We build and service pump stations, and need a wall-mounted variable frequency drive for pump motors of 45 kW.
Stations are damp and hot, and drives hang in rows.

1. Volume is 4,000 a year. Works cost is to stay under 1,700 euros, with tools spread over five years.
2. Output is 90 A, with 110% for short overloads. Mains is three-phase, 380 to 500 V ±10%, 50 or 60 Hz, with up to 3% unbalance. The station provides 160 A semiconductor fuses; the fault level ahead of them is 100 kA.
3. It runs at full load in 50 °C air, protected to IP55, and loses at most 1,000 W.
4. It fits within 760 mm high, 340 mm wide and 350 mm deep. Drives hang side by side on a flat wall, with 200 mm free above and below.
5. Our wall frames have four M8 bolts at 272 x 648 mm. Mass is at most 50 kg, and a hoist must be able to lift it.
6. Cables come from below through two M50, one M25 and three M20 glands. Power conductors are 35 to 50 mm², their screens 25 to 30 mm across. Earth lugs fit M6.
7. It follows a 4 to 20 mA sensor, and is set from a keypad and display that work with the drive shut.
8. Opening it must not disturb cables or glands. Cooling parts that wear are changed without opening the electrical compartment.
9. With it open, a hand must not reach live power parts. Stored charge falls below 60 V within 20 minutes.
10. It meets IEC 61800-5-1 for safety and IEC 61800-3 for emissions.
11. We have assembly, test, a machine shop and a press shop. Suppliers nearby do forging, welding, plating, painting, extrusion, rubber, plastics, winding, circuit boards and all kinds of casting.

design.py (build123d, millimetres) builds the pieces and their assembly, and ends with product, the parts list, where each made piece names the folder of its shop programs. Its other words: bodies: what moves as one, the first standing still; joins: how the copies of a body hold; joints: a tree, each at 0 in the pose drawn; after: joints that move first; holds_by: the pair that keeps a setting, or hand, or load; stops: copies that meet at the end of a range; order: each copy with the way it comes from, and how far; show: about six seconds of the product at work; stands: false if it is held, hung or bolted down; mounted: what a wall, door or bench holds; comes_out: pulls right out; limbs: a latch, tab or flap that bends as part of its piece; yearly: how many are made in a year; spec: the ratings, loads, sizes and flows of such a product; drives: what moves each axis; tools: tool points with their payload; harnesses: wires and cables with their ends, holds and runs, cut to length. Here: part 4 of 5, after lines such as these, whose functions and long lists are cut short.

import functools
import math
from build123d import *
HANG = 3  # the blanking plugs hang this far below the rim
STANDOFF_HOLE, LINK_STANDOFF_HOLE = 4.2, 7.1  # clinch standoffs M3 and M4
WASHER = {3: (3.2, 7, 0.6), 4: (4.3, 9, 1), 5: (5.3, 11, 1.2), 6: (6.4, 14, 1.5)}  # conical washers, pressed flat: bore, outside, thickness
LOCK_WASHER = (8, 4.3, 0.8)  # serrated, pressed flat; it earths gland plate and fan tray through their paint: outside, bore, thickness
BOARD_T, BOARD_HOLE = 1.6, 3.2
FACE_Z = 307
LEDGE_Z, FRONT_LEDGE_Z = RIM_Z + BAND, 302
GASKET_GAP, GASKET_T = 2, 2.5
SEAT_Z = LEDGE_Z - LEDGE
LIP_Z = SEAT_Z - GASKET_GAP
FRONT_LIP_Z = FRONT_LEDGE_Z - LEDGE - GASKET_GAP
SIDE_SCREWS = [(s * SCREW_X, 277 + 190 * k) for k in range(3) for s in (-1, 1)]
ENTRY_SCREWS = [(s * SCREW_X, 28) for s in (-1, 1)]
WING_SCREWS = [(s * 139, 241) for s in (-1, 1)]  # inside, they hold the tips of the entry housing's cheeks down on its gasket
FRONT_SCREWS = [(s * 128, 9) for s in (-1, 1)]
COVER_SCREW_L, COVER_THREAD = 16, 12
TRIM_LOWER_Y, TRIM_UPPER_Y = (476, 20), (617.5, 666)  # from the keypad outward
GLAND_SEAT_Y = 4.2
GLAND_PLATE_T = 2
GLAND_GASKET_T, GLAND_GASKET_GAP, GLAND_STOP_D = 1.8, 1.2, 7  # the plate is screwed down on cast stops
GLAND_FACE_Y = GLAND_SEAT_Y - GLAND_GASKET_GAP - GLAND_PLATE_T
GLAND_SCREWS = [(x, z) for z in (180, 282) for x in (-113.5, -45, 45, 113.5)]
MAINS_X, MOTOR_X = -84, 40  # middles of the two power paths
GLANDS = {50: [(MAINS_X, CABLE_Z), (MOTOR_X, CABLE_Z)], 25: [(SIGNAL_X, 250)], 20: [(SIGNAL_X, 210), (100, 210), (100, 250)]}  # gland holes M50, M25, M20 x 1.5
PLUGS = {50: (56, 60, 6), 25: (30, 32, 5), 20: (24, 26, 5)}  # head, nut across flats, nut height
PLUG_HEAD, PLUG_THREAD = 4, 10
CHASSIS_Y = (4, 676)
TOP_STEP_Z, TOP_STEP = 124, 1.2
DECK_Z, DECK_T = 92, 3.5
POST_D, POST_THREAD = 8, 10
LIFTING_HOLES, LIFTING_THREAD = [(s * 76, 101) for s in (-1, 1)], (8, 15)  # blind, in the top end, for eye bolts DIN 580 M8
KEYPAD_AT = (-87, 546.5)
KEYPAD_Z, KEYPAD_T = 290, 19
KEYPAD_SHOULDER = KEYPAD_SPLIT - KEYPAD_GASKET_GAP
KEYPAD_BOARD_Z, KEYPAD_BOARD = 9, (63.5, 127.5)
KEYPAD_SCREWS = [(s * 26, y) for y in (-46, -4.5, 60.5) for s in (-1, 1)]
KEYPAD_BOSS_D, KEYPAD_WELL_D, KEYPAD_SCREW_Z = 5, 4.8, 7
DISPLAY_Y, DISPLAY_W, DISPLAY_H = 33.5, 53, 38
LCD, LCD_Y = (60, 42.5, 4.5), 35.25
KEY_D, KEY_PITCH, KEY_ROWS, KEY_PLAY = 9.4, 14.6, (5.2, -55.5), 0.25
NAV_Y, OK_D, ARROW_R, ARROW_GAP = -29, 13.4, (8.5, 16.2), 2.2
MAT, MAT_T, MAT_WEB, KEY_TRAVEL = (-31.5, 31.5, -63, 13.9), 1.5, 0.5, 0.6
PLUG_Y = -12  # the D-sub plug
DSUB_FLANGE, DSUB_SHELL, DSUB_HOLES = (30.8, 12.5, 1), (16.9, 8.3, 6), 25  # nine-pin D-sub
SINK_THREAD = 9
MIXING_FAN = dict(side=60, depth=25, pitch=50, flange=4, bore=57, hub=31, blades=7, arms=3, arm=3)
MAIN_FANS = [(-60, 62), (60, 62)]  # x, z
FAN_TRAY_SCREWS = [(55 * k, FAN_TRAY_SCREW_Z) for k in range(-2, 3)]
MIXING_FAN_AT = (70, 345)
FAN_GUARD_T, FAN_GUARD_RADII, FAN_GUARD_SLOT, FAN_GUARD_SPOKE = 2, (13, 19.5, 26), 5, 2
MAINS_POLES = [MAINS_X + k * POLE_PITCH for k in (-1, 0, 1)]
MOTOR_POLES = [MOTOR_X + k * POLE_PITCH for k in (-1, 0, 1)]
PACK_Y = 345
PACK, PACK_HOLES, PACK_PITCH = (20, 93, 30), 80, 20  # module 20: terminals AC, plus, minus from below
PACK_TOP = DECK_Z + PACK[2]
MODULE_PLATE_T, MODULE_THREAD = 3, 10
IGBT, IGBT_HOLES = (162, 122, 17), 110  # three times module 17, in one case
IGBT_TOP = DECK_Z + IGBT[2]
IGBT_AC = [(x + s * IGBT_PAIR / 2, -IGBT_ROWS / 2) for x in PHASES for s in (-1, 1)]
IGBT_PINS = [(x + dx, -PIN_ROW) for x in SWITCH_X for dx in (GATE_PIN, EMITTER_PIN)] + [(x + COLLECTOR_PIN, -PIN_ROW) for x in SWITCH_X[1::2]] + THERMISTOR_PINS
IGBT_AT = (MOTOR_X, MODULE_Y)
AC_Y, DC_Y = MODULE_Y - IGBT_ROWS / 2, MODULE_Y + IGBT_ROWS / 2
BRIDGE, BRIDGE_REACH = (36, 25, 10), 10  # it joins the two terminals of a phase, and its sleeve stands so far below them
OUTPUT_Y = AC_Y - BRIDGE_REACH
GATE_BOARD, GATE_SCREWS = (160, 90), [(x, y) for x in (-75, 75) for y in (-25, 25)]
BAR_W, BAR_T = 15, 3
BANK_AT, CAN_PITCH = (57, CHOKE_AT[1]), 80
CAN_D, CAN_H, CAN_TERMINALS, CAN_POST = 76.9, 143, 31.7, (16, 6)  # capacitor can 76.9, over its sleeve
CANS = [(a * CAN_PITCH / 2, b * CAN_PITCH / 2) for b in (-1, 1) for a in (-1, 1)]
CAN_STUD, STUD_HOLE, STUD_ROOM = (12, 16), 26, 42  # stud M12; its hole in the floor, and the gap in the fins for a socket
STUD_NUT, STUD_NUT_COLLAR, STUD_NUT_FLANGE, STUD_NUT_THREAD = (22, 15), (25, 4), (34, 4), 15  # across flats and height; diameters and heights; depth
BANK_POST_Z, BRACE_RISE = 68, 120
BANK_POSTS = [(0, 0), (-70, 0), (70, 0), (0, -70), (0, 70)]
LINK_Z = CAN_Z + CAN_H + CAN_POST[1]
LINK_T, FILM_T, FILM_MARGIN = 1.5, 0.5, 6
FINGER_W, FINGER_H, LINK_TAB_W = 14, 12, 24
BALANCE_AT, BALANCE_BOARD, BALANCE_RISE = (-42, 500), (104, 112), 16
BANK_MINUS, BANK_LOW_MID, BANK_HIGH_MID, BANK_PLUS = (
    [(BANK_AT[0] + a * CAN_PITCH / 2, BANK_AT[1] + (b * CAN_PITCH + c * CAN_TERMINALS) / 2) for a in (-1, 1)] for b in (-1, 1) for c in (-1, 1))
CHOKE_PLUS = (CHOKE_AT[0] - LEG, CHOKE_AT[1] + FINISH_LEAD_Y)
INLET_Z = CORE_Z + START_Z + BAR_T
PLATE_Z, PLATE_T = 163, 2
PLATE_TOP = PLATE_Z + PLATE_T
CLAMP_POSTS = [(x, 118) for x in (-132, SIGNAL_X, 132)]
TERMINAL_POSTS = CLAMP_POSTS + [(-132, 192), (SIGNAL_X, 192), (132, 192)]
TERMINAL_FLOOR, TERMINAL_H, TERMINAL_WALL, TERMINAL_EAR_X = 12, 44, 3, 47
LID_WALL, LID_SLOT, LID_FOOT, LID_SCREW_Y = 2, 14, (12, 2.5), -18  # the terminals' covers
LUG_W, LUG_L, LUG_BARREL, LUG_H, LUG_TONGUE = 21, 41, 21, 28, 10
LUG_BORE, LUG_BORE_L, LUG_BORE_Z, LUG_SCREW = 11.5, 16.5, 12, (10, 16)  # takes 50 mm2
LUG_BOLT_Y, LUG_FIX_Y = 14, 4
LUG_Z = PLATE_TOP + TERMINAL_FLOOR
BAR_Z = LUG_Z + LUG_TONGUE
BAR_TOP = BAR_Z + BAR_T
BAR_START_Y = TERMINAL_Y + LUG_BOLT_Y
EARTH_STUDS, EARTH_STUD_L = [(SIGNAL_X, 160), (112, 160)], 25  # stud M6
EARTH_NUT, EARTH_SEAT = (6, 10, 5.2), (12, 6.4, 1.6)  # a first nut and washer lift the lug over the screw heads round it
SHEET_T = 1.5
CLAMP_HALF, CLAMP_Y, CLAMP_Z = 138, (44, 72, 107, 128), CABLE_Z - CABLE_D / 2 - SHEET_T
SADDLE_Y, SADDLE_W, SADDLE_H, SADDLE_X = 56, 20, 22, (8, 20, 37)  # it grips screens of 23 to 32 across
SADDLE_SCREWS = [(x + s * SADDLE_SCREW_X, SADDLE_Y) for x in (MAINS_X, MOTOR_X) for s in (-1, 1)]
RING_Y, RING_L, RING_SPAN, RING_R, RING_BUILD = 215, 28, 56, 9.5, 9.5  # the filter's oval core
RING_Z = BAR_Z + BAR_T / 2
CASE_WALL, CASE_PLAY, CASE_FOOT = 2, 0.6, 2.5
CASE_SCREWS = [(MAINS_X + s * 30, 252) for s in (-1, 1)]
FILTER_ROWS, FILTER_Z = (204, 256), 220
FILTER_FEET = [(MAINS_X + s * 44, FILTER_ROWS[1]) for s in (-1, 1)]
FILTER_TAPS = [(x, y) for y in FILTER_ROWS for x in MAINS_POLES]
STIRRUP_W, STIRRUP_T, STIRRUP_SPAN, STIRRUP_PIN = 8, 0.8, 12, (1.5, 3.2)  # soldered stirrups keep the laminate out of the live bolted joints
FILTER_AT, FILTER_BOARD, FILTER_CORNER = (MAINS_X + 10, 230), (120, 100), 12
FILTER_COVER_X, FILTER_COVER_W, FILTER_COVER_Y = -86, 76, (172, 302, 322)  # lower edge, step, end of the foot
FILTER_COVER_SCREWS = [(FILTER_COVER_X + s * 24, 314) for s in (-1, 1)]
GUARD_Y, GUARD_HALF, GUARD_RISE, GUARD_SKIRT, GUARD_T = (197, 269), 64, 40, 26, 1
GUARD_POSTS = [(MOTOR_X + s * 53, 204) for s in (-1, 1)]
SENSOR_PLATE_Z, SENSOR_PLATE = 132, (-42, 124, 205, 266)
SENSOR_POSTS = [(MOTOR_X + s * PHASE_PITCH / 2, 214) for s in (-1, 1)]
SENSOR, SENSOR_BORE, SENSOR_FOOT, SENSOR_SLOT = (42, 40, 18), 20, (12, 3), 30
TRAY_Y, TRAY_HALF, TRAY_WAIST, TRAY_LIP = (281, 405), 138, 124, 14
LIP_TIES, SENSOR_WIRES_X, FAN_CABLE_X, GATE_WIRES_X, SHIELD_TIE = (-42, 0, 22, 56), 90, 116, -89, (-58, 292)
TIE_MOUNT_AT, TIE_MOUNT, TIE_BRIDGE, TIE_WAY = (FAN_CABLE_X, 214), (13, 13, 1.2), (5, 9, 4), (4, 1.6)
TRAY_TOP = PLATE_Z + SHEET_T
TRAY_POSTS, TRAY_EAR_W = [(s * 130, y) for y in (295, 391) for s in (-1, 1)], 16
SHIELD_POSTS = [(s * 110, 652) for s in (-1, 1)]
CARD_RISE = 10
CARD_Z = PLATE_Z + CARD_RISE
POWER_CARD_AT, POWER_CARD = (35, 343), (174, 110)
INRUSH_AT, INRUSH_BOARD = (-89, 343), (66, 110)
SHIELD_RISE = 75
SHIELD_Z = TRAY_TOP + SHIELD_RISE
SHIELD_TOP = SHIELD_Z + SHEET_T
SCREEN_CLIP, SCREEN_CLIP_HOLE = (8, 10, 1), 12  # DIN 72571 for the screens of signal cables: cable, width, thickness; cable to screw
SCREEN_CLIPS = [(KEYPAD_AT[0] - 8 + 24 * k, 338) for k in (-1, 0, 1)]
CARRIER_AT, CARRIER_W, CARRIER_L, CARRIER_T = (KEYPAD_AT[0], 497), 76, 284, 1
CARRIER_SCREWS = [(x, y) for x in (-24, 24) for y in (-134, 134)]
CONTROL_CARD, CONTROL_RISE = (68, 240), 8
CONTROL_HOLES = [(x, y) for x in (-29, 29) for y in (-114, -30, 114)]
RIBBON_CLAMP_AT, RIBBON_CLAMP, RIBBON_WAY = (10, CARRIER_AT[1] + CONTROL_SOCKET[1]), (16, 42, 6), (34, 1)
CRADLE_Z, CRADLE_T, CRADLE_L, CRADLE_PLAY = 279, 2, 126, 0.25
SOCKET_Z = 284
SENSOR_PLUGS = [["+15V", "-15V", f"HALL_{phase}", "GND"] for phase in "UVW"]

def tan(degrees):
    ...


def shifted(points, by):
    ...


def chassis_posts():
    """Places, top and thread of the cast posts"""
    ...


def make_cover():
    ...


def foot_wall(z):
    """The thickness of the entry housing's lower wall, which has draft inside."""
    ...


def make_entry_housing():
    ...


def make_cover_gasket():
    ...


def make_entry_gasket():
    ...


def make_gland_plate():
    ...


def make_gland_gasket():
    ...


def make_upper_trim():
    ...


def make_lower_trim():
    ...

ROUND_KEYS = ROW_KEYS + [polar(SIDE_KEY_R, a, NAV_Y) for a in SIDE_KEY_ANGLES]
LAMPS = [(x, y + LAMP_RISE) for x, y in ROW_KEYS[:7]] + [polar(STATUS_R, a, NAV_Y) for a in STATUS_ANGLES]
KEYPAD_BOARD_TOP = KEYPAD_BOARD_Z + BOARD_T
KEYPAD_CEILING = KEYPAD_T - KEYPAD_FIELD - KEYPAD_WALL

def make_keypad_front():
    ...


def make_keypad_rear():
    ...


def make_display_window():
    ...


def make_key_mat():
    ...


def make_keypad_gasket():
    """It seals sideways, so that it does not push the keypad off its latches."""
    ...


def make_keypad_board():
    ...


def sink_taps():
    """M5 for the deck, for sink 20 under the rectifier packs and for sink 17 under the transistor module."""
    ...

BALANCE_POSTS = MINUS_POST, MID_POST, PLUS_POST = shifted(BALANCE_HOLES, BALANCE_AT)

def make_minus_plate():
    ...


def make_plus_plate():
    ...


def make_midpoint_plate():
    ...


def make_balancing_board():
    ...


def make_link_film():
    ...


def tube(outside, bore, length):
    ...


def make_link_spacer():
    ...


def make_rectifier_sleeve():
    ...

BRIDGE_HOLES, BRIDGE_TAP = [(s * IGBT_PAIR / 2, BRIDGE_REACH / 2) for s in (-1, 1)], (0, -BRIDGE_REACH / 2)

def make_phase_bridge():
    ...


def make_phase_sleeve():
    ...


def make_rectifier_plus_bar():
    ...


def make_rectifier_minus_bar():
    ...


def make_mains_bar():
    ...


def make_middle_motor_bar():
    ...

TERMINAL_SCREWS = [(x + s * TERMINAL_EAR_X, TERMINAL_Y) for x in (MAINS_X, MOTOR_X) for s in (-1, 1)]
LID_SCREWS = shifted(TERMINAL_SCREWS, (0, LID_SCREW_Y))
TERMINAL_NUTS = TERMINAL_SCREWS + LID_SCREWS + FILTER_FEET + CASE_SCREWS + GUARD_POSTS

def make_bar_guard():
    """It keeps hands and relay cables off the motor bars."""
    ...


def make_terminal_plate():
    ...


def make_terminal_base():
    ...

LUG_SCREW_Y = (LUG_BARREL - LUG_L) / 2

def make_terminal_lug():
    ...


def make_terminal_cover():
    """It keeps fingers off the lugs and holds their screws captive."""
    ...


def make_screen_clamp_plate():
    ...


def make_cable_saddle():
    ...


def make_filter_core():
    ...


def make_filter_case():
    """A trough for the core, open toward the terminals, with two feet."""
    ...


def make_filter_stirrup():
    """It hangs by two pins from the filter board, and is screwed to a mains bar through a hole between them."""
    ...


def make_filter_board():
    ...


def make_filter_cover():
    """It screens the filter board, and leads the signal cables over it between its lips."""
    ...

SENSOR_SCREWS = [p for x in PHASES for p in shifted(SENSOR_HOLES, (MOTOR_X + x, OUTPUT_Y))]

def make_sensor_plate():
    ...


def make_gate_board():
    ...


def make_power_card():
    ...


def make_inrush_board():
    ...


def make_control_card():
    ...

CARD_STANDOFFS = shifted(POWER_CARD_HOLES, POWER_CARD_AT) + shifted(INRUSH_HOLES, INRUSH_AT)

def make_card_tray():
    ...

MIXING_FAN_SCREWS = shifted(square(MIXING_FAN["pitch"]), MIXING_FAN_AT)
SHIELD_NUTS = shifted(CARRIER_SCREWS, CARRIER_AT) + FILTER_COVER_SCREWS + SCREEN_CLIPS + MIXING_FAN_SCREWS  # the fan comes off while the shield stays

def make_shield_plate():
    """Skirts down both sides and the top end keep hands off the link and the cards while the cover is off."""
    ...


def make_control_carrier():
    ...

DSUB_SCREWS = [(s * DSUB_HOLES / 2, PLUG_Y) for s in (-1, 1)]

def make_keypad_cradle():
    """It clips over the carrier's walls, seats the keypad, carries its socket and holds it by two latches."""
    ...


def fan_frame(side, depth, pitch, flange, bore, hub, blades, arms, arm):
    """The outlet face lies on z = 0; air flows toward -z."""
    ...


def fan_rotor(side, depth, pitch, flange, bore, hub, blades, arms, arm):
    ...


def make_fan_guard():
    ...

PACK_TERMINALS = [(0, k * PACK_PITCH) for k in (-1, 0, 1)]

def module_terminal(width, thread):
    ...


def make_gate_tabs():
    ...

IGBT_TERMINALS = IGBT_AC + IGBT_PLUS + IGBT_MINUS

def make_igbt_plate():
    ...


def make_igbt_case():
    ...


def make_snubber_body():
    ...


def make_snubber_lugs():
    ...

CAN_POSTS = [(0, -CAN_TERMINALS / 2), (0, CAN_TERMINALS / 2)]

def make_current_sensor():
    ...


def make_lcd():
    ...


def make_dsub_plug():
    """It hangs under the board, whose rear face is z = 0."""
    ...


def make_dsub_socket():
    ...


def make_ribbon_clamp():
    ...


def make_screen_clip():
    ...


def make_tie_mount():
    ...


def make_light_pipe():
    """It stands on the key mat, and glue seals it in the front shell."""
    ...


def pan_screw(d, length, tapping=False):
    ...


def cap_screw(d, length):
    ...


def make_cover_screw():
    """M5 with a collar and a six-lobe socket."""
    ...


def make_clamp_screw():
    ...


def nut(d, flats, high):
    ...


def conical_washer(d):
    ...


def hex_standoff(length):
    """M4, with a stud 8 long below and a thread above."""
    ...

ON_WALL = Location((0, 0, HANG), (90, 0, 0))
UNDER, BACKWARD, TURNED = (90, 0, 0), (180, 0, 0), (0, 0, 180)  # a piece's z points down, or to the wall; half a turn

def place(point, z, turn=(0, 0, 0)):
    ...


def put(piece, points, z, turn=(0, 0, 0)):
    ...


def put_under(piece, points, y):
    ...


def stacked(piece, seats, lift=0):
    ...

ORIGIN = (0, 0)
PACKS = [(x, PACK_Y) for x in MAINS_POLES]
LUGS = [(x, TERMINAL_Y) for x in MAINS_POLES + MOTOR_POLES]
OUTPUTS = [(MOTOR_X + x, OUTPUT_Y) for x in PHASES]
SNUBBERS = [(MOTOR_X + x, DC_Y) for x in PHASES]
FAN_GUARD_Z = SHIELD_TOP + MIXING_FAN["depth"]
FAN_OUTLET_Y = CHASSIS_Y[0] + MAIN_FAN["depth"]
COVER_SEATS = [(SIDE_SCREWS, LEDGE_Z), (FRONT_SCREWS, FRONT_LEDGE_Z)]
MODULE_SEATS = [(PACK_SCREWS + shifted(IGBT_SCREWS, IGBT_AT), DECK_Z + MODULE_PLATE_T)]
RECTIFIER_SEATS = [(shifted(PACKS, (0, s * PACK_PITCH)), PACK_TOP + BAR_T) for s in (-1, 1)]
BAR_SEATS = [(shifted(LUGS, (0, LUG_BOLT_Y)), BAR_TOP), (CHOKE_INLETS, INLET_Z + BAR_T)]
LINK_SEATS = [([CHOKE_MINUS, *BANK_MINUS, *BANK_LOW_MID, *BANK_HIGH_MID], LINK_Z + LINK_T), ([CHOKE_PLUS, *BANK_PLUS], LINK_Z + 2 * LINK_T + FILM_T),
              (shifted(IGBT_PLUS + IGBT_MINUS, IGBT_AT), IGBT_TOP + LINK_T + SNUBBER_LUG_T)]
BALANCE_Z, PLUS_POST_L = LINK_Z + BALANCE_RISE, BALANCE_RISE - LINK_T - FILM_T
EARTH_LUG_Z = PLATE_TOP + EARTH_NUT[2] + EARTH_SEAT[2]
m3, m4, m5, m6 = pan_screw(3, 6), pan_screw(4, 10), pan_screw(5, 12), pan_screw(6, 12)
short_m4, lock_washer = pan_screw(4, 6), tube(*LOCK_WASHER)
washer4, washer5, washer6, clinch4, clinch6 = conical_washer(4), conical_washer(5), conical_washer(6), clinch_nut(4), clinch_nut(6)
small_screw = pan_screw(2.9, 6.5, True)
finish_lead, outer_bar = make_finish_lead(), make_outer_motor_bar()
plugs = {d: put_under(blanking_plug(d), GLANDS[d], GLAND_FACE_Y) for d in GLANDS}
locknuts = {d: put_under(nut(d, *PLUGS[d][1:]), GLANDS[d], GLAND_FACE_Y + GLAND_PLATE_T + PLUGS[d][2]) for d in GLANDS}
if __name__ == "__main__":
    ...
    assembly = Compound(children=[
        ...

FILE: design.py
        *put(make_gate_tabs(), PACKS, PACK_TOP),  # Rectifier gate tabs
        place(IGBT_AT, DECK_Z) * make_igbt_plate(),  # IGBT module plate-1
        place(IGBT_AT, DECK_Z) * make_igbt_case(),  # IGBT module case-1
        *put(module_terminal(FINGER_W, 6), shifted(IGBT_TERMINALS, IGBT_AT), IGBT_TOP),  # IGBT module terminal
        *put(tube(1.1, 0, 6.5), shifted(IGBT_PINS, IGBT_AT), IGBT_TOP - 3),  # IGBT module pin
        *stacked(washer5, MODULE_SEATS),  # Module washer
        *stacked(m5, MODULE_SEATS, WASHER[5][2]),  # Module screw
        place(IGBT_AT, IGBT_TOP) * make_gate_board(),  # Gate board-1
        *put(small_screw, shifted(GATE_SCREWS, IGBT_AT), IGBT_TOP + BOARD_T),  # Gate board screw
        *put(make_phase_bridge(), shifted(OUTPUTS, (0, BRIDGE_REACH / 2)), IGBT_TOP),  # Phase bridge
        *put(washer6, shifted(IGBT_AC, IGBT_AT), IGBT_TOP + BRIDGE[2]),  # Bridge washer
        *put(pan_screw(6, 20), shifted(IGBT_AC, IGBT_AT), IGBT_TOP + BRIDGE[2] + WASHER[6][2]),  # Bridge screw

        place(ORIGIN, SENSOR_PLATE_Z) * make_sensor_plate(),  # Sensor plate-1
        *put(clinch4, SENSOR_SCREWS, SENSOR_PLATE_Z, BACKWARD),  # Sensor plate nut
        *put(make_current_sensor(), OUTPUTS, SENSOR_PLATE_Z + PLATE_T),  # Current sensor
        *put(m4, SENSOR_SCREWS, SENSOR_PLATE_Z + PLATE_T + SENSOR_FOOT[1]),  # Sensor screw
        *put(m4, SENSOR_POSTS, SENSOR_PLATE_Z + PLATE_T),  # Sensor plate screw
        place(TIE_MOUNT_AT, SENSOR_PLATE_Z + PLATE_T) * make_tie_mount(),  # Tie mount-1
        *put(make_phase_sleeve(), OUTPUTS, IGBT_TOP + BRIDGE[2]),  # Phase sleeve

        place(ORIGIN, PLATE_Z) * make_terminal_plate(),  # Terminal plate-1
        *put(clinch4, TERMINAL_NUTS, PLATE_Z, BACKWARD),  # Terminal plate nut
        *put(tube(6, 0, EARTH_STUD_L), EARTH_STUDS, PLATE_Z),  # Earth stud
        *put(tube(*EARTH_SEAT), EARTH_STUDS, PLATE_TOP + EARTH_NUT[2]),  # Earth seat washer
        *put(washer6, EARTH_STUDS, EARTH_LUG_Z),  # Earth washer
        *stacked(nut(*EARTH_NUT), [(EARTH_STUDS, PLATE_TOP), (EARTH_STUDS, EARTH_LUG_Z + WASHER[6][2])]),  # Earth nut
        *put(make_terminal_base(), LUGS[1::3], PLATE_TOP),  # Terminal base
        *put(make_terminal_lug(), LUGS, LUG_Z),  # Terminal lug
        *put(m4, shifted(LUGS, (0, LUG_FIX_Y)), LUG_Z - TERMINAL_WALL, BACKWARD),  # Lug screw
        *put(make_clamp_screw(), shifted(LUGS, (0, LUG_SCREW_Y)), LUG_Z + LUG_H + 2),  # Clamp screw
        *put(m4, TERMINAL_SCREWS, PLATE_TOP + TERMINAL_WALL),  # Terminal base screw
        *put(make_terminal_cover(), LUGS[1::3], PLATE_TOP),  # Terminal cover
        *put(m4, LID_SCREWS, PLATE_TOP + LID_FOOT[1]),  # Terminal cover screw
        place(ORIGIN, PLATE_TOP) * make_screen_clamp_plate(),  # Screen clamp plate-1
        *put(clinch4, SADDLE_SCREWS, CLAMP_Z, BACKWARD),  # Saddle nut
        *put(make_cable_saddle(), [(MAINS_X, SADDLE_Y), (MOTOR_X, SADDLE_Y)], CLAMP_Z + SHEET_T),  # Cable saddle
        *put(pan_screw(4, 20), SADDLE_SCREWS, CLAMP_Z + SHEET_T + PLATE_T),  # Saddle screw
        *stacked(m4, [(CLAMP_POSTS, PLATE_TOP + SHEET_T), (TERMINAL_POSTS[3:], PLATE_TOP)]),  # Terminal plate screw

        place((MAINS_X, RING_Y), RING_Z) * make_filter_case(),  # Filter case-1
        place((MAINS_X, RING_Y), RING_Z) * make_filter_core(),  # Filter core-1
        *put(m4, CASE_SCREWS, PLATE_TOP + CASE_FOOT),  # Filter case screw
        *put(hex_standoff(FILTER_Z - PLATE_TOP), FILTER_FEET, PLATE_TOP),  # Filter earth standoff
        *put(make_mains_bar(), [(x, BAR_START_Y) for x in MAINS_POLES], BAR_Z),  # Mains bar
        place(FILTER_AT, FILTER_Z) * make_filter_board(),  # Filter board-1
        *put(make_filter_stirrup(), FILTER_TAPS, BAR_TOP),  # Filter stirrup
        *put(conical_washer(3), FILTER_TAPS, BAR_TOP + STIRRUP_T),  # Stirrup washer
        *put(m3, FILTER_TAPS, BAR_TOP + STIRRUP_T + WASHER[3][2]),  # Stirrup screw
        *put(m4, FILTER_FEET, FILTER_Z + BOARD_T),  # Filter board screw
        place((MOTOR_X, BAR_START_Y), BAR_Z) * make_middle_motor_bar(),  # Middle motor bar-1
        place((MOTOR_POLES[0], BAR_START_Y), BAR_TOP, (0, 180, 0)) * outer_bar,  # Outer motor bar-1
        place((MOTOR_POLES[2], BAR_START_Y), BAR_Z) * outer_bar,  # Outer motor bar-2
        *put(washer6, OUTPUTS, BAR_TOP),  # Phase washer
        *put(cap_screw(6, 80), OUTPUTS, BAR_TOP + WASHER[6][2]),  # Phase screw
        *put(hex_standoff(GUARD_RISE), GUARD_POSTS, PLATE_TOP),  # Guard standoff
        place((MOTOR_X, 0), PLATE_TOP + GUARD_RISE) * make_bar_guard(),  # Bar guard-1
        *put(m4, GUARD_POSTS, PLATE_TOP + GUARD_RISE + GUARD_T),  # Guard screw

        place((MAINS_X, PACK_Y + PACK_PITCH), PACK_TOP) * make_rectifier_minus_bar(),  # Rectifier minus bar-1
        *stacked(washer5, RECTIFIER_SEATS),  # Rectifier washer
        *stacked(m5, RECTIFIER_SEATS, WASHER[5][2]),  # Rectifier screw
        *put(make_rectifier_sleeve(), PACKS, PACK_TOP),  # Rectifier sleeve
        place((MAINS_X, PACK_Y), INLET_Z) * make_rectifier_plus_bar(),  # Rectifier plus bar-1
        *put(washer5, PACKS, INLET_Z + BAR_T),  # Plus bar washer
        *put(pan_screw(5, 40), PACKS, INLET_Z + BAR_T + WASHER[5][2]),  # Plus bar screw
        *stacked(washer6, BAR_SEATS),  # Bar washer

        *stacked(m6, BAR_SEATS, WASHER[6][2]),  # Bar screw

        place((0, DC_Y), IGBT_TOP) * make_minus_plate(),  # Link minus plate-1
        place(BANK_AT, LINK_Z) * make_midpoint_plate(),  # Link midpoint plate-1
        place((0, DC_Y), IGBT_TOP) * make_link_film(),  # Link film-1
        *put(make_link_spacer(), [CHOKE_PLUS, *BANK_PLUS], LINK_Z),  # Link spacer
        place((0, DC_Y), IGBT_TOP) * make_plus_plate(),  # Link plus plate-1
        *put(make_snubber_body(), SNUBBERS, IGBT_TOP + LINK_T),  # Snubber capacitor
        *put(make_snubber_lugs(), SNUBBERS, IGBT_TOP + LINK_T),  # Snubber lugs
        *stacked(washer6, LINK_SEATS),  # Link washer
        *stacked(m6, LINK_SEATS, WASHER[6][2]),  # Link screw
        *put(tube(LINK_STANDOFF_HOLE, 4, BALANCE_RISE), [MINUS_POST, MID_POST], LINK_Z),  # Long link standoff
        *put(tube(LINK_STANDOFF_HOLE, 4, PLUS_POST_L), [PLUS_POST], BALANCE_Z - PLUS_POST_L),  # Short link standoff
        place(BALANCE_AT, BALANCE_Z) * make_balancing_board(),  # Balancing board-1
        *put(washer4, BALANCE_POSTS, BALANCE_Z + BOARD_T),  # Balancing board washer
        *put(m4, BALANCE_POSTS, BALANCE_Z + BOARD_T + WASHER[4][2]),  # Balancing board screw

        place(ORIGIN, PLATE_Z) * make_card_tray(),  # Card tray-1
        *put(tube(STANDOFF_HOLE, 3, CARD_RISE), CARD_STANDOFFS, PLATE_Z),  # Card standoff
        place(POWER_CARD_AT, CARD_Z) * make_power_card(),  # Power card-1
        place(INRUSH_AT, CARD_Z) * make_inrush_board(),  # Inrush board-1
        *put(m3, CARD_STANDOFFS, CARD_Z + BOARD_T),  # Card screw
        *put(hex_standoff(SHIELD_RISE), TRAY_POSTS + SHIELD_POSTS, TRAY_TOP),  # Shield standoff
        place(ORIGIN, SHIELD_Z) * make_shield_plate(),  # Shield plate-1
        *put(clinch4, SHIELD_NUTS, SHIELD_Z, BACKWARD),  # Shield nut
        *put(m4, TRAY_POSTS + SHIELD_POSTS, SHIELD_TOP),  # Shield screw
        place(MIXING_FAN_AT, SHIELD_TOP) * fan_frame(**MIXING_FAN),  # Mixing fan frame-1
        place(MIXING_FAN_AT, SHIELD_TOP) * fan_rotor(**MIXING_FAN),  # Mixing fan rotor-1
        place(MIXING_FAN_AT, FAN_GUARD_Z) * make_fan_guard(),  # Finger guard-1
        *put(pan_screw(4, 35), MIXING_FAN_SCREWS, FAN_GUARD_Z + FAN_GUARD_T),  # Mixing fan screw
        place(RIBBON_CLAMP_AT, SHIELD_TOP) * make_ribbon_clamp(),  # Ribbon clamp-1
        place((FILTER_COVER_X, 0), SHIELD_TOP) * make_filter_cover(),  # Filter cover-1
        *put(short_m4, FILTER_COVER_SCREWS, SHIELD_TOP + SHEET_T),  # Filter cover screw
        *put(make_screen_clip(), SCREEN_CLIPS, SHIELD_TOP),  # Screen clip
        *put(m4, SCREEN_CLIPS, SHIELD_TOP + SCREEN_CLIP[2]),  # Screen clip screw

        place(CARRIER_AT, SHIELD_TOP) * make_control_carrier(),  # Control carrier-1
        *put(tube(STANDOFF_HOLE, 3, CONTROL_RISE), shifted(CONTROL_HOLES, CARRIER_AT), SHIELD_TOP),  # Control standoff
        place(CARRIER_AT, SHIELD_TOP + CONTROL_RISE) * make_control_card(),  # Control card-1
        *put(m3, shifted(CONTROL_HOLES, CARRIER_AT), SHIELD_TOP + CONTROL_RISE + BOARD_T),  # Control card screw
        *put(short_m4, shifted(CARRIER_SCREWS, CARRIER_AT), SHIELD_TOP + CARRIER_T),  # Carrier screw
        place(KEYPAD_AT, CRADLE_Z) * make_keypad_cradle(),  # Keypad cradle-1
        *put(make_dsub_socket(), shifted([KEYPAD_AT], (0, PLUG_Y)), SOCKET_Z),  # Keypad socket
        *put(small_screw, shifted(DSUB_SCREWS, KEYPAD_AT), SOCKET_Z + DSUB_FLANGE[2]),  # Socket screw

        place(ORIGIN, SEAT_Z - GASKET_T) * make_entry_gasket(),  # Entry gasket-1
        ON_WALL * make_entry_housing(),  # Entry housing-1
        *put_under(make_gland_gasket(), [ORIGIN], GLAND_FACE_Y + GLAND_PLATE_T + GLAND_GASKET_T),  # Gland gasket
        *put_under(make_gland_plate(), [ORIGIN], GLAND_FACE_Y + GLAND_PLATE_T),  # Gland plate
        *put_under(lock_washer, GLAND_SCREWS, GLAND_FACE_Y),  # Gland plate washer
        *put_under(m4, GLAND_SCREWS, GLAND_FACE_Y - LOCK_WASHER[2]),  # Gland plate screw
        *plugs[50],  # Blanking plug M50
        *plugs[25],  # Blanking plug M25
        *plugs[20],  # Blanking plug M20
        *locknuts[50],  # Locknut M50
        *locknuts[25],  # Locknut M25
        *locknuts[20],  # Locknut M20
        *put(make_cover_screw(), ENTRY_SCREWS, LEDGE_Z),  # Entry screw
        *put(pan_screw(4, 16), WING_SCREWS, LEDGE_Z),  # Cheek screw
        ON_WALL * make_cover_gasket(),  # Cover gasket-1
        ON_WALL * make_cover(),  # Cover-1
        *stacked(make_cover_screw(), COVER_SEATS),  # Cover screw
        place((KEYPAD_AT[0], TRIM_UPPER_Y[0]), FACE_Z) * make_upper_trim(),  # Upper trim-1
        place((KEYPAD_AT[0], TRIM_LOWER_Y[0]), FACE_Z) * make_lower_trim(),  # Lower trim-1
        place(KEYPAD_AT, KEYPAD_Z + KEYPAD_SHOULDER) * make_keypad_gasket(),  # Keypad gasket-1

        place(KEYPAD_AT, KEYPAD_Z) * make_keypad_front(),  # Keypad front shell-1
        place(KEYPAD_AT, KEYPAD_Z) * make_keypad_rear(),  # Keypad rear shell-1
        *put(make_display_window(), shifted([KEYPAD_AT], (0, DISPLAY_Y)), KEYPAD_Z + KEYPAD_CEILING),  # Display window
        *put(make_lcd(), shifted([KEYPAD_AT], (0, LCD_Y)), KEYPAD_Z + KEYPAD_BOARD_TOP),  # Display
        place(KEYPAD_AT, KEYPAD_Z + KEYPAD_BOARD_TOP) * make_key_mat(),  # Key mat-1
        place(KEYPAD_AT, KEYPAD_Z + KEYPAD_BOARD_Z) * make_keypad_board(),  # Keypad board-1
        *put(make_dsub_plug(), shifted([KEYPAD_AT], (0, PLUG_Y)), KEYPAD_Z + KEYPAD_BOARD_Z),  # Keypad plug
        *put(make_light_pipe(), shifted(LAMPS, KEYPAD_AT), KEYPAD_Z + KEYPAD_BOARD_TOP + MAT_T),  # Light pipe
        *put(pan_screw(2.2, 9.5, True), shifted(KEYPAD_SCREWS, KEYPAD_AT), KEYPAD_Z + KEYPAD_SCREW_Z, BACKWARD),  # Keypad screw
    ])


# ================================================================ Product

FRONT, REAR, BELOW, ABOVE, LEFT, RIGHT = [0, -1, 0], [0, 1, 0], [0, 0, -1], [0, 0, 1], [-1, 0, 0], [1, 0, 0]
GREY, BLACK, CHARCOAL = "#75767a paint", "#1b1b1c paint", "#2e3233 plastic"
CASTING, STEEL, COPPER, POLYAMIDE, HOUSING = "aluminium A380", "galvanised steel DX51D", "copper ETP", "PA6-GF30 V0", "PC-ABS V0"
PITCH = {3: 0.5, 4: 0.7, 5: 0.8, 6: 1, 8: 1.25, 10: 1.5, 12: 1.75, 20: 1.5, 25: 1.5, 50: 1.5}


def spot(point, z):
    """A place on the drive as it hangs on the wall."""
    return [point[0], -z, point[1] + HANG]


def copies(name, last, first=1):
    return [f"{name}-{k}" for k in range(first, last + 1)]


def threads(d, points, z, depth, male=False):
    return [{"male": male, "d": d, "pitch": PITCH[d], "from": [x, y, z], "to": [x, y, z - depth]} for x, y in points]


def threads_below(d, points, y, depth):
    return [{"male": False, "d": d, "pitch": PITCH[d], "from": [x, y, z], "to": [x, y + depth, z]} for x, z in points]


def made(material, finish, *names, **more):
    return {name: {"folder": name.lower().replace(" ", "_"), "material": material, "finish": finish, **more} for name in names}


def standard(size, *names, **more):
    return {name: {"bought": size, **more} for name in names}


def bought(what, material, finish, grams, **more):
    return {"bought": what, "material": material, "finish": finish, "grams": grams, **more}


def bought_standoff(length):
    return bought(f"brass hexagon pillar {length} long, M4 stud 8 long, M4 thread 10 deep", "brass", "brass", round(0.36 * length, 1),
                  threads=threads(4, [ORIGIN], 0, 8, True) + threads(4, [ORIGIN], length, POST_THREAD))


def joined(names, to, how):
    return [[name, to, how] for name in names]


def step(names, way=FRONT, travel=260):
    return {"put": [names] if isinstance(names, str) else names, "from": way, "travel": travel}


def group(name, first, *steps):
    return {"group": name, "steps": [{"put": [first] if isinstance(first, str) else first}, *steps]}


def key_limb(name, centre, size):
    (x, y), (w, h), arm = centre, size, KEY_TRAVEL / tan(KEY_SWING)
    root, axis = ((x - arm, y), [0, 0, 1]) if w > h else ((x, y + arm), [1, 0, 0])
    return {"name": f"{name} key", "of": "Key mat-1", "box": [[x - w / 2 - 0.1, y - h / 2 - 0.1, KEY_TRAVEL / 2], [x + w / 2 + 0.1, y + h / 2 + 0.1, KEYPAD_T]],
            "at": spot(shifted([root], KEYPAD_AT)[0], KEYPAD_Z + KEYPAD_BOARD_TOP + 4), "axis": axis, "range": [0, KEY_SWING]}


def pressed(key):
    return [{"move": {key: KEY_SWING}, "seconds": 0.2}, {"move": {key: 0}, "seconds": 0.2}]


def bolted(name, last, first=1):
    return [step(copies(f"{name} washer", last, first)), step(copies(f"{name} screw", last, first))]


RECTIFIER = "thyristor-diode module 20 mm, 1800 V 119 A, with heat paste printed on, loss 65 W"
INVERTER = "six-pack IGBT module 162 x 150, 1200 V 225 A, with thermistor and heat paste printed on, loss 520 W"
CAPACITOR = "sleeved screw-terminal electrolytic capacitor 6800 uF 450 V, 105 C, can 76.9 by 143 with a stud M12, M6 threads 10 deep"
SNUBBER_NAME = "snubber film capacitor 0.47 uF 1200 V with lugs at 22"
BIG_FAN = "axial fan with brushless motor, 120 x 120 x 38, 24 V 14 W, 255 m3/h, with speed input, IP55"
SMALL_FAN = "axial fan with brushless motor, 60 x 60 x 25, 24 V 2 W, 38 m3/h"
FAN_AMPS = 0.6  # of each main fan
UNSCREWED, KEYPAD_PULL, COVER_PULL = 21 * 360, 80, 260
COVER_SCREW_SPOTS = [spot(point, z) for points, z in COVER_SEATS for point in points]
SCREW_JOINTS = [f"cover screw {k + 1}" for k in range(len(COVER_SCREW_SPOTS))]
FANS = {"left fan": ("Main fan", 1, spot((MAIN_FANS[0][0], FAN_OUTLET_Y), MAIN_FANS[0][1]), BELOW, 0.023, 3700),
        "right fan": ("Main fan", 2, spot((MAIN_FANS[1][0], FAN_OUTLET_Y), MAIN_FANS[1][1]), BELOW, 0.023, 3700),
        "mixing fan": ("Mixing fan", 1, spot(MIXING_FAN_AT, SHIELD_TOP), FRONT, 0.002, 4500)}  # copy, axis, N m, rpm
KEY_NAMES = ["home", "favourites", "menu", "alarm log", "hand on", "off", "auto on", "reset", "back", "cancel", "info", "ok", "right", "up", "left", "down"]
KEY_SIZES = [(KEY_D, KEY_D)] * len(ROUND_KEYS) + [(OK_D, OK_D)] + [(7.6, 20), (20, 7.6)] * 2
LINK_STANDOFFS = {"minus": "Long link standoff-1", "midpoint": "Long link standoff-2", "plus": "Short link standoff-1"}
KEY_SWING = 0.5

pieces = {
    **made(CASTING, BLACK, "Chassis", threads=[
        *threads(5, SIDE_SCREWS + ENTRY_SCREWS, LIP_Z, COVER_THREAD), *threads_below(4, FAN_TRAY_SCREWS, CHASSIS_Y[0], POST_THREAD),
        *threads(4, WING_SCREWS, LIP_Z, POST_THREAD), *threads_below(LIFTING_THREAD[0], LIFTING_HOLES, CHASSIS_Y[1] - TOP_STEP, -LIFTING_THREAD[1]),
        *(t for points, top, d in chassis_posts() for t in threads(d, points, top, POST_THREAD * d / 4))]),
    **made(CASTING, GREY, "Cover"),
    **made(CASTING, GREY, "Entry housing", threads=[
        *threads(5, FRONT_SCREWS, FRONT_LIP_Z, COVER_THREAD),
        *(t for x, z in GLAND_SCREWS for t in threads_below(4, [(x, z)], GLAND_SEAT_Y - GLAND_GASKET_GAP, foot_wall(z) + GLAND_GASKET_GAP))]),
    **made("steel DC01", BLACK, "Gland plate", "Fan tray"),
    **made("rubber EPDM", "black rubber", "Cover gasket", "Entry gasket", "Sink gasket"),
    **made("foam", "black rubber", "Keypad gasket", "Gland gasket"),  # EPDM with closed cells
    **made("PC", CHARCOAL, "Upper trim", "Lower trim"),
    **made("aluminium 6063-T6", "aluminium", "Heat sink", threads=threads(5, sink_taps(), 0, SINK_THREAD)),
    **made("electrical steel M400-50A", "dark grey steel", "Choke core", "Choke yoke"),
    **made("GPO-3 laminate", "#9c3328 plastic", "Gap spacer"),
    **made("pressboard", "#b99a68 plastic", "Coil cheek"),
    **made("copper winding", "copper", "Choke winding"),  # turns of foil with film between them, drawn as one body
    **made("silicone", "#c9a0a0 rubber", "Choke thermal pad", "Capacitor thermal pad"),  # ceramic-filled, 3 W/m K
    **made(POLYAMIDE, "black plastic", "Bobbin", "Capacitor brace", "Terminal base", "Filter case"),
    **made("PC V0", "light grey plastic", "Terminal cover"),
    **made(COPPER, "tin", "Start lead", "Finish lead", "Link minus plate", "Link midpoint plate", "Link plus plate", "Link spacer", "Rectifier minus bar",
           "Rectifier plus bar", "Rectifier sleeve", "Phase sleeve", "Middle motor bar", "Outer motor bar"),
    **made(COPPER, "tin", "Mains bar", threads=threads(3, [(0, y - BAR_START_Y) for y in FILTER_ROWS], BAR_T, BAR_T)),
    **made(COPPER, "tin", "Phase bridge", threads=threads(6, [BRIDGE_TAP], BRIDGE[2], BRIDGE[2])),
    **made("brass C260", "tin", "Filter stirrup"),
    **made("polyester film", "#e8e4d8 plastic", "Link film", "Choke liner"),
    **made("aluminium 6101-T6", "tin", "Terminal lug", threads=[
        *threads(LUG_SCREW[0], [(0, LUG_SCREW_Y)], LUG_H, LUG_H - LUG_BORE_Z), *threads(6, [(0, LUG_BOLT_Y)], LUG_TONGUE, LUG_TONGUE),
        *threads(4, [(0, LUG_FIX_Y)], 0, -LUG_TONGUE)]),
    **made("nanocrystalline iron ribbon", "dark grey steel", "Filter core"),
    **made(STEEL, "zinc steel", "Terminal plate", "Screen clamp plate", "Cable saddle", "Sensor plate", "Card tray", "Shield plate", "Filter cover", "Control carrier"),
    **made("FR4", "green", "Filter board", "Gate board", "Inrush board", "Balancing board", "Power card", "Control card", "Keypad board"),
    **made(HOUSING, "#202022 plastic", "Keypad front shell", "Keypad rear shell", "Keypad cradle"),
    **made("PC", "clear", "Display window", "Bar guard"),
    # The mat is translucent with dark sprayed keys, and its sixteen pills are bought discs of carbon-filled silicone that cure onto it in the mould
    **made("silicone", "#3a3a3c rubber", "Key mat"),

    "Rectifier plate": bought(RECTIFIER, "nickel-plated copper", "nickel", 47),
    "Rectifier case": bought(RECTIFIER, "PBT-GF30 V0 filled with gel", "light grey plastic", 44, threads=threads(5, PACK_TERMINALS, PACK[2] - 1, MODULE_THREAD + 1)),
    "Rectifier terminal": bought(RECTIFIER, "nickel-plated copper", "nickel", 1.2),
    "Rectifier gate tabs": bought(RECTIFIER, "nickel-plated copper", "nickel", 0.3),
    "IGBT module plate": bought(INVERTER, "nickel-plated copper", "nickel", 525),
    "IGBT module case": bought(INVERTER, "PBT-GF30 V0 filled with gel", "black plastic", 385, threads=threads(6, IGBT_TERMINALS, IGBT[2] - 1, MODULE_THREAD - 1)),
    "IGBT module terminal": bought(INVERTER, "nickel-plated copper", "nickel", 1.3),
    "IGBT module pin": bought(INVERTER, "tinned copper", "tin", 0.06),
    "Capacitor can": bought(CAPACITOR, "aluminium in an insulating sleeve", "#1c2a52 plastic", 900, threads=threads(CAN_STUD[0], [ORIGIN], 0, CAN_STUD[1], True)),
    "Capacitor deck": bought(CAPACITOR, "bakelite", "black plastic", 23),
    "Capacitor terminals": bought(CAPACITOR, "aluminium", "aluminium", 12, threads=threads(6, CAN_POSTS, CAN_H + CAN_POST[1], MODULE_THREAD)),
    "Capacitor nut": bought("insulating cap nut M12 with collar, for capacitor studs", "PA6-GF30 V0", "white plastic", 12,
                            threads=threads(CAN_STUD[0], [ORIGIN], STUD_NUT_COLLAR[1], STUD_NUT_THREAD)),
    "Capacitor nut seal": bought("flat sealing washer 25 x 34 x 2, EPDM", "rubber EPDM", "black rubber", 1),
    "Snubber capacitor": bought(SNUBBER_NAME, "polypropylene film in a V0 box", "#2a62b8 plastic", 32),
    "Snubber lugs": bought(SNUBBER_NAME, "tinned copper", "tin", 7),
    "Current sensor": bought("Hall current sensor 200 A, 15 V 0.5 W, window 20", "PBT-GF30 V0, potted", "#2a62b8 plastic", 60),
    "Main fan frame": bought(BIG_FAN, "pbt, glass-filled", "black plastic", 180),
    "Main fan rotor": bought(BIG_FAN, "pbt, glass-filled, on a steel ring magnet", "dark grey plastic", 124),
    "Mixing fan frame": bought(SMALL_FAN, "pbt, glass-filled", "black plastic", 38),
    "Mixing fan rotor": bought(SMALL_FAN, "pbt, glass-filled, on a steel ring magnet", "dark grey plastic", 26),
    "Finger guard": bought("finger guard 60 x 60, holes at 50", "ABS V0", "black plastic", 4),
    "Display": bought("graphic LCD 128 x 64 with amber LED backlight, 60 x 42.5, 3.3 V 0.2 W", "glass", "#fdb92b plastic", 20),
    "Light pipe": bought("light pipe 1.5, 6.6 long", "PC", "white plastic", 0.03),
    "Keypad plug": bought("D-sub plug, 9 pins, for boards", "PBT in a tinned steel shell", "tin", 6),
    "Keypad socket": bought("D-sub socket, 9 pins, with solder cups", "PBT in a tinned steel shell", "black plastic", 7),
    "Fan lead grommet": bought("sealing grommet IP67 for a 12 mm hole and cables of 4 to 7, 3.5 mm panel", "rubber EPDM", "black rubber", 1.2),  # drawn as squeezed
    "Ribbon clamp": bought("self-adhesive hinged clamp for a 26-way ribbon", "PA6", "light grey plastic", 3),
    "Tie mount": bought("self-adhesive cable tie mount 13 x 13", "PA6", "white plastic", 0.4),
    "Screen clip": bought("fixing clip DIN 72571 1 x 8", "galvanised steel", "zinc steel", 2.2),
    "Guard standoff": bought_standoff(GUARD_RISE),
    "Shield standoff": bought_standoff(SHIELD_RISE),
    "Filter earth standoff": bought_standoff(FILTER_Z - PLATE_TOP),
    "Brace standoff": bought_standoff(BRACE_RISE),
    **{f"Blanking plug M{d}": bought(f"blanking plug M{d} x 1.5 with sealing lip, IP68", "PA6", "black plastic", round(d * d / 160),
                                     threads=threads(d, [ORIGIN], 0, PLUG_THREAD, True)) for d in GLANDS},
    **{f"Locknut M{d}": bought(f"gland locknut M{d} x 1.5", "PA6", "black plastic", round(d * d / 320, 1), threads=threads(d, [ORIGIN], PLUGS[d][2], PLUGS[d][2])) for d in GLANDS},
    **{name: bought("six-lobe collar screw M5 x 16, A2", "stainless steel 304", "stainless steel", 4, threads=threads(5, [ORIGIN], 0, COVER_SCREW_L, True))
       for name in ("Cover screw", "Entry screw")},
    "Stirrup washer": bought("conical washer DIN 6796 M3", "spring steel", "zinc steel", 0.15),
    **{f"{name} washer": bought("conical washer DIN 6796 M4", "spring steel", "zinc steel", 0.4) for name in ("Brace", "Balancing board")},
    **{f"{name} washer": bought("conical washer DIN 6796 M5", "spring steel", "zinc steel", 0.7) for name in ("Choke", "Module", "Rectifier", "Plus bar")},
    **{f"{name} washer": bought("conical washer DIN 6796 M6", "spring steel", "zinc steel", 1.4) for name in ("Earth", "Bridge", "Phase", "Bar", "Link")},
    **{f"{name} washer": bought("serrated lock washer DIN 6798 A M4, A2", "stainless steel 304", "stainless steel", 0.15) for name in ("Gland plate", "Fan tray")},
    "Gland plate screw": bought("pan head screw M4 x 10, A2, precoated with thread sealant", "stainless steel 304", "stainless steel", 1.7, threads=threads(4, [ORIGIN], 0, 10, True)),
    **standard("ISO7045 M3x6", "Card screw", "Control card screw", "Stirrup screw"),
    **standard("ISO7045 M4x10", "Sensor screw", "Sensor plate screw", "Lug screw", "Terminal base screw", "Terminal plate screw",
               "Filter case screw", "Filter board screw", "Shield screw", "Guard screw", "Screen clip screw", "Balancing board screw", "Terminal cover screw"),
    **standard("ISO7045 M4x12", "Brace screw"),
    **standard("ISO7045 M4x12", "Fan tray screw", material="stainless steel 304", finish="stainless steel"),
    **standard("ISO7045 M4x6", "Carrier screw", "Filter cover screw"),
    **standard("ISO7045 M4x16", "Cheek screw"),
    **standard("ISO7045 M4x20", "Saddle screw"),
    **standard("ISO7045 M4x35", "Mixing fan screw"),
    **standard("ISO7045 M5x10", "Sink screw"),
    **standard("ISO7045 M5x12", "Module screw", "Rectifier screw"),
    **standard("ISO7045 M5x40", "Plus bar screw"),
    **standard("ISO7045 M6x12", "Bar screw", "Link screw"),
    **standard("ISO7045 M6x20", "Bridge screw"),
    **standard("ISO4762 M5x90", "Choke screw"),
    **standard("ISO4762 M6x80", "Phase screw"),
    **standard("ISO4026 M10x16", "Clamp screw"),
    **standard("TAPPING 4.8x13", "Fan screw"),
    **standard("TAPPING 2.9x6.5", "Gate board screw", "Socket screw"),
    **standard("TAPPING 2.2x9.5", "Keypad screw"),
    **standard("CLINCH M4", "Sensor plate nut", "Terminal plate nut", "Saddle nut", "Shield nut"),
    **standard("CLINCH M6", "Start lead nut", "Finish lead nut"),
    **standard("STANDOFF M3x10", "Card standoff"),
    **standard("STANDOFF M3x8", "Control standoff"),
    **standard("STANDOFF M4x16", "Long link standoff"),
    **standard("STANDOFF M4x14", "Short link standoff"),
    **standard("STUD M6x25", "Earth stud"),
    **standard("ISO7089 M6", "Earth seat washer"),
    **standard("ISO4032 M6", "Earth nut"),
}


def coil_steps(k):
    return [group(f"finish lead {k}", f"Finish lead-{k}", step(f"Finish lead nut-{k}", REAR)),
            group(f"winding {k}", f"Choke winding-{k}", step(f"Start lead-{k}", BELOW), step(f"@finish lead {k}")),  # wound and welded on a mandrel
            group(f"coil {k}", f"Bobbin-{k}", step(f"@winding {k}", ABOVE), step(f"Coil cheek-{k}", ABOVE))]


order = [
    {"put": ["Chassis-1"]},
    step("Fan lead grommet-1"),
    group("sink", "Heat sink-1", step("Sink gasket-1")), step("@sink", REAR), step(copies("Sink screw", 10)),

    step("Choke thermal pad-1"), {"put": ["Choke liner-1"], "path": [[20, 0, 0], [0, -200, 0]]}, *coil_steps(1), *coil_steps(2),
    group("choke", "Choke core-1", step("@coil 1", ABOVE), step("@coil 2", ABOVE), step(copies("Gap spacer", 2), ABOVE), step("Choke yoke-1", ABOVE),
          step(copies("Start lead nut", 2), REAR)),
    step("@choke"), *bolted("Choke", 4),
    step("Capacitor thermal pad-1"), step(copies("Brace standoff", len(BANK_POSTS))),
    *(step([f"Capacitor {part}-{k}" for part in ("can", "deck", "terminals")]) for k in range(1, 5)), step("Capacitor brace-1"), *bolted("Brace", len(BANK_POSTS)),
    step(copies("Capacitor nut seal", len(CANS)), REAR), step(copies("Capacitor nut", len(CANS)), REAR),
    group("fan unit", "Fan tray-1", *(step([f"Main fan frame-{k}", f"Main fan rotor-{k}"], ABOVE) for k in (1, 2)), step(copies("Fan screw", 8), BELOW)),
    step("@fan unit", BELOW), step(copies("Fan tray washer", len(FAN_TRAY_SCREWS)), BELOW), step(copies("Fan tray screw", len(FAN_TRAY_SCREWS)), BELOW),

    *(step([f"Rectifier {part}-{k}" for part in ("plate", "case", "gate tabs")] + copies("Rectifier terminal", 3 * k, 3 * k - 2)) for k in (1, 2, 3)),
    step(["IGBT module plate-1", "IGBT module case-1", *copies("IGBT module terminal", len(IGBT_TERMINALS)), *copies("IGBT module pin", len(IGBT_PINS))]), *bolted("Module", 14),
    step("Gate board-1"), step(copies("Gate board screw", 4)), step(copies("Phase bridge", 3)), *bolted("Bridge", 6),
    group("sensor unit", "Sensor plate-1", step(copies("Sensor plate nut", 6), REAR), step(copies("Current sensor", 3)), step(copies("Sensor screw", 6)),
          step("Tie mount-1")),
    step("@sensor unit"), step(copies("Sensor plate screw", 2)),

    *(group(name, f"Terminal base-{k}", step(copies("Terminal lug", 3 * k, 3 * k - 2)), step(copies("Lug screw", 3 * k, 3 * k - 2), REAR),
            step(copies("Clamp screw", 3 * k, 3 * k - 2))) for k, name in ((1, "mains terminal"), (2, "motor terminal"))),
    group("terminal unit", "Terminal plate-1", step(copies("Terminal plate nut", len(TERMINAL_NUTS)), REAR), step(copies("Earth stud", 2), REAR),
          step(copies("Earth nut", 2)), step(copies("Earth seat washer", 2)), step(copies("Earth washer", 2)), step(copies("Earth nut", 4, 3)),
          step("@mains terminal"), step("@motor terminal"), step(copies("Terminal base screw", 4))),
    step("@terminal unit"),
    group("screen clamps", "Screen clamp plate-1", step(copies("Saddle nut", 4), REAR), step(copies("Cable saddle", 2)), step(copies("Saddle screw", 4))),
    step("@screen clamps"), step(copies("Terminal plate screw", 6)),
    group("filter choke", "Filter case-1", step("Filter core-1", BELOW)), step("@filter choke"), step(copies("Filter case screw", 2)), step(copies("Filter earth standoff", 2)),
    {"put": copies("Mains bar", 3), "path": [[0, 0, 76], [0, -200, 0]]},
    step("Rectifier minus bar-1"), *bolted("Rectifier", 6),
    step(copies("Rectifier sleeve", 3)), step("Rectifier plus bar-1"), *bolted("Plus bar", 3),
    step(copies("Phase sleeve", 3)), step(["Middle motor bar-1", *copies("Outer motor bar", 2)]), *bolted("Phase", 3), *bolted("Bar", 8),
    step(copies("Guard standoff", 2)), step("Bar guard-1"), step(copies("Guard screw", 2)),
    step(copies("Terminal cover", 2)), step(copies("Terminal cover screw", 4)),
    group("filter card", "Filter board-1", step(copies("Filter stirrup", 6), REAR)),
    step("@filter card"), *bolted("Stirrup", 6), step(copies("Filter board screw", 2)),

    *(group(f"{pole} plate", f"Link {pole} plate-1", step(standoff, REAR)) for pole, standoff in LINK_STANDOFFS.items()),
    step("@minus plate"), step("@midpoint plate"), *bolted("Link", 7), step("Link film-1"), step(copies("Link spacer", 3)), step("@plus plate"),
    *(step([f"Snubber capacitor-{k}", f"Snubber lugs-{k}"]) for k in (1, 2, 3)), *bolted("Link", 16, 8),
    step("Balancing board-1"), *bolted("Balancing board", 3),

    group("power card unit", "Card tray-1", step(copies("Card standoff", 10), REAR), step(["Power card-1", "Inrush board-1"]), step(copies("Card screw", 10))),
    step("@power card unit"), step(copies("Shield standoff", 6)),
    group("shield", "Shield plate-1", step(copies("Shield nut", len(SHIELD_NUTS)), REAR), step(["Mixing fan frame-1", "Mixing fan rotor-1"]), step("Finger guard-1"),
          step(copies("Mixing fan screw", 4)), step("Ribbon clamp-1"), step(copies("Screen clip", 3)), step(copies("Screen clip screw", 3))),
    step("@shield"), step(copies("Shield screw", 6)),
    group("cradle", "Keypad cradle-1", step("Keypad socket-1"), step(copies("Socket screw", 2))),
    group("control unit", "Control carrier-1", step(copies("Control standoff", 6), REAR), step("Control card-1"), step(copies("Control card screw", 6)), step("@cradle")),
    step("@control unit"), step(copies("Carrier screw", 4)), step("Filter cover-1"), step(copies("Filter cover screw", 2)),

    group("gland unit", "Gland plate-1", step([c for d in GLANDS for c in copies(f"Blanking plug M{d}", len(GLANDS[d]))], BELOW),
          step([c for d in GLANDS for c in copies(f"Locknut M{d}", len(GLANDS[d]))], ABOVE), step("Gland gasket-1", ABOVE)),
    group("cable entry", "Entry housing-1", step("Entry gasket-1", REAR), step("@gland unit", BELOW),
          step(copies("Gland plate washer", 8), BELOW), step(copies("Gland plate screw", 8), BELOW)),
    step("@cable entry"), step(copies("Entry screw", 2)), step(copies("Cheek screw", 2)),
    group("keypad card", "Keypad board-1", step("Keypad plug-1", REAR), step("Display-1")),
    group("keypad back", "Keypad rear shell-1", step("Keypad gasket-1")),
    group("keypad", "Keypad front shell-1", step("Display window-1", REAR), step(copies("Light pipe", 10), REAR), step("Key mat-1", REAR), step("@keypad card", REAR),
          step("@keypad back", REAR), step(copies("Keypad screw", len(KEYPAD_SCREWS)), REAR)),
    step("@keypad"),
    group("cover unit", "Cover-1", step("Cover gasket-1", REAR), step(["Upper trim-1", "Lower trim-1"])),
    step("@cover unit"), step(copies("Cover screw", 8)),
]


def way(*points):
    """Where the fitter leads a wire."""
    return [spot((x, y), z) for x, y, z in points]


def socket(board, ref, **more):
    return {"board": f"{board}-1", "ref": ref, **more}


def wire_end(copy, by, point, out, **more):
    return {"on": copy, "by": by, "at": way(point)[0], "out": out, **more}


def tie(copy, point, along, **more):
    return {"tie": copy, "at": way(point)[0], "along": along, **more}


def lip_tie(k, side):
    """Along the card tray's lower lip, on its outer (-1) or inner (1) face."""
    return tie("Card tray-1", (LIP_TIES[k], TRAY_Y[0] + SHEET_T / 2 + 3 * side, PLATE_Z + TRAY_LIP - 2), RIGHT, **CARDS_IN)


def pin_to_pin(nets, size, colours, amps):
    return [[net, f"a.{k}", f"b.{k}", f"{size} {colour}", amps] for k, (net, colour) in enumerate(zip(nets, colours), 1)]


def ribbon(nets, amps):
    cores = [[net, str(k), str(k), "grey", amps if net.startswith("+24V") else 0.1 if net == "GND" else 0.01] for k, net in enumerate(nets, 1)]
    return [{"kind": f"ribbon {len(nets)}-way", "from": "a", "to": "b", "cores": cores}]

def sensor_harness(k, onward, holds):
    x, y, z, label = OUTPUTS[k][0], OUTPUT_Y + SENSOR[1] / 2, SENSOR_PLATE_Z + PLATE_T + SENSOR[2] - 6, "a label with its phase"
    return {"name": f"Current sensor {'UVW'[k]}", "after": "Sensor plate screw-1", "holds": holds,
            "ends": {"a": wire_end(f"Current sensor-{k + 1}", "JST XH 4", (x, y, z), ABOVE, row=RIGHT, keyed=label),
                     "b": socket("Power card", f"J{4 + k}", keyed=label, **CARDS_IN)},
            "runs": [{"via": ["a", *onward, "b"], "cover": "sleeve"}],  # a second insulation, since these control wires pass the bare phases
            "wires": pin_to_pin(SENSOR_PLUGS[k], "AWG26 PTFE 600 V", ("red", "blue", "white", "black"), 0.02)}


CARDS_IN = {"after": "@power card unit"}
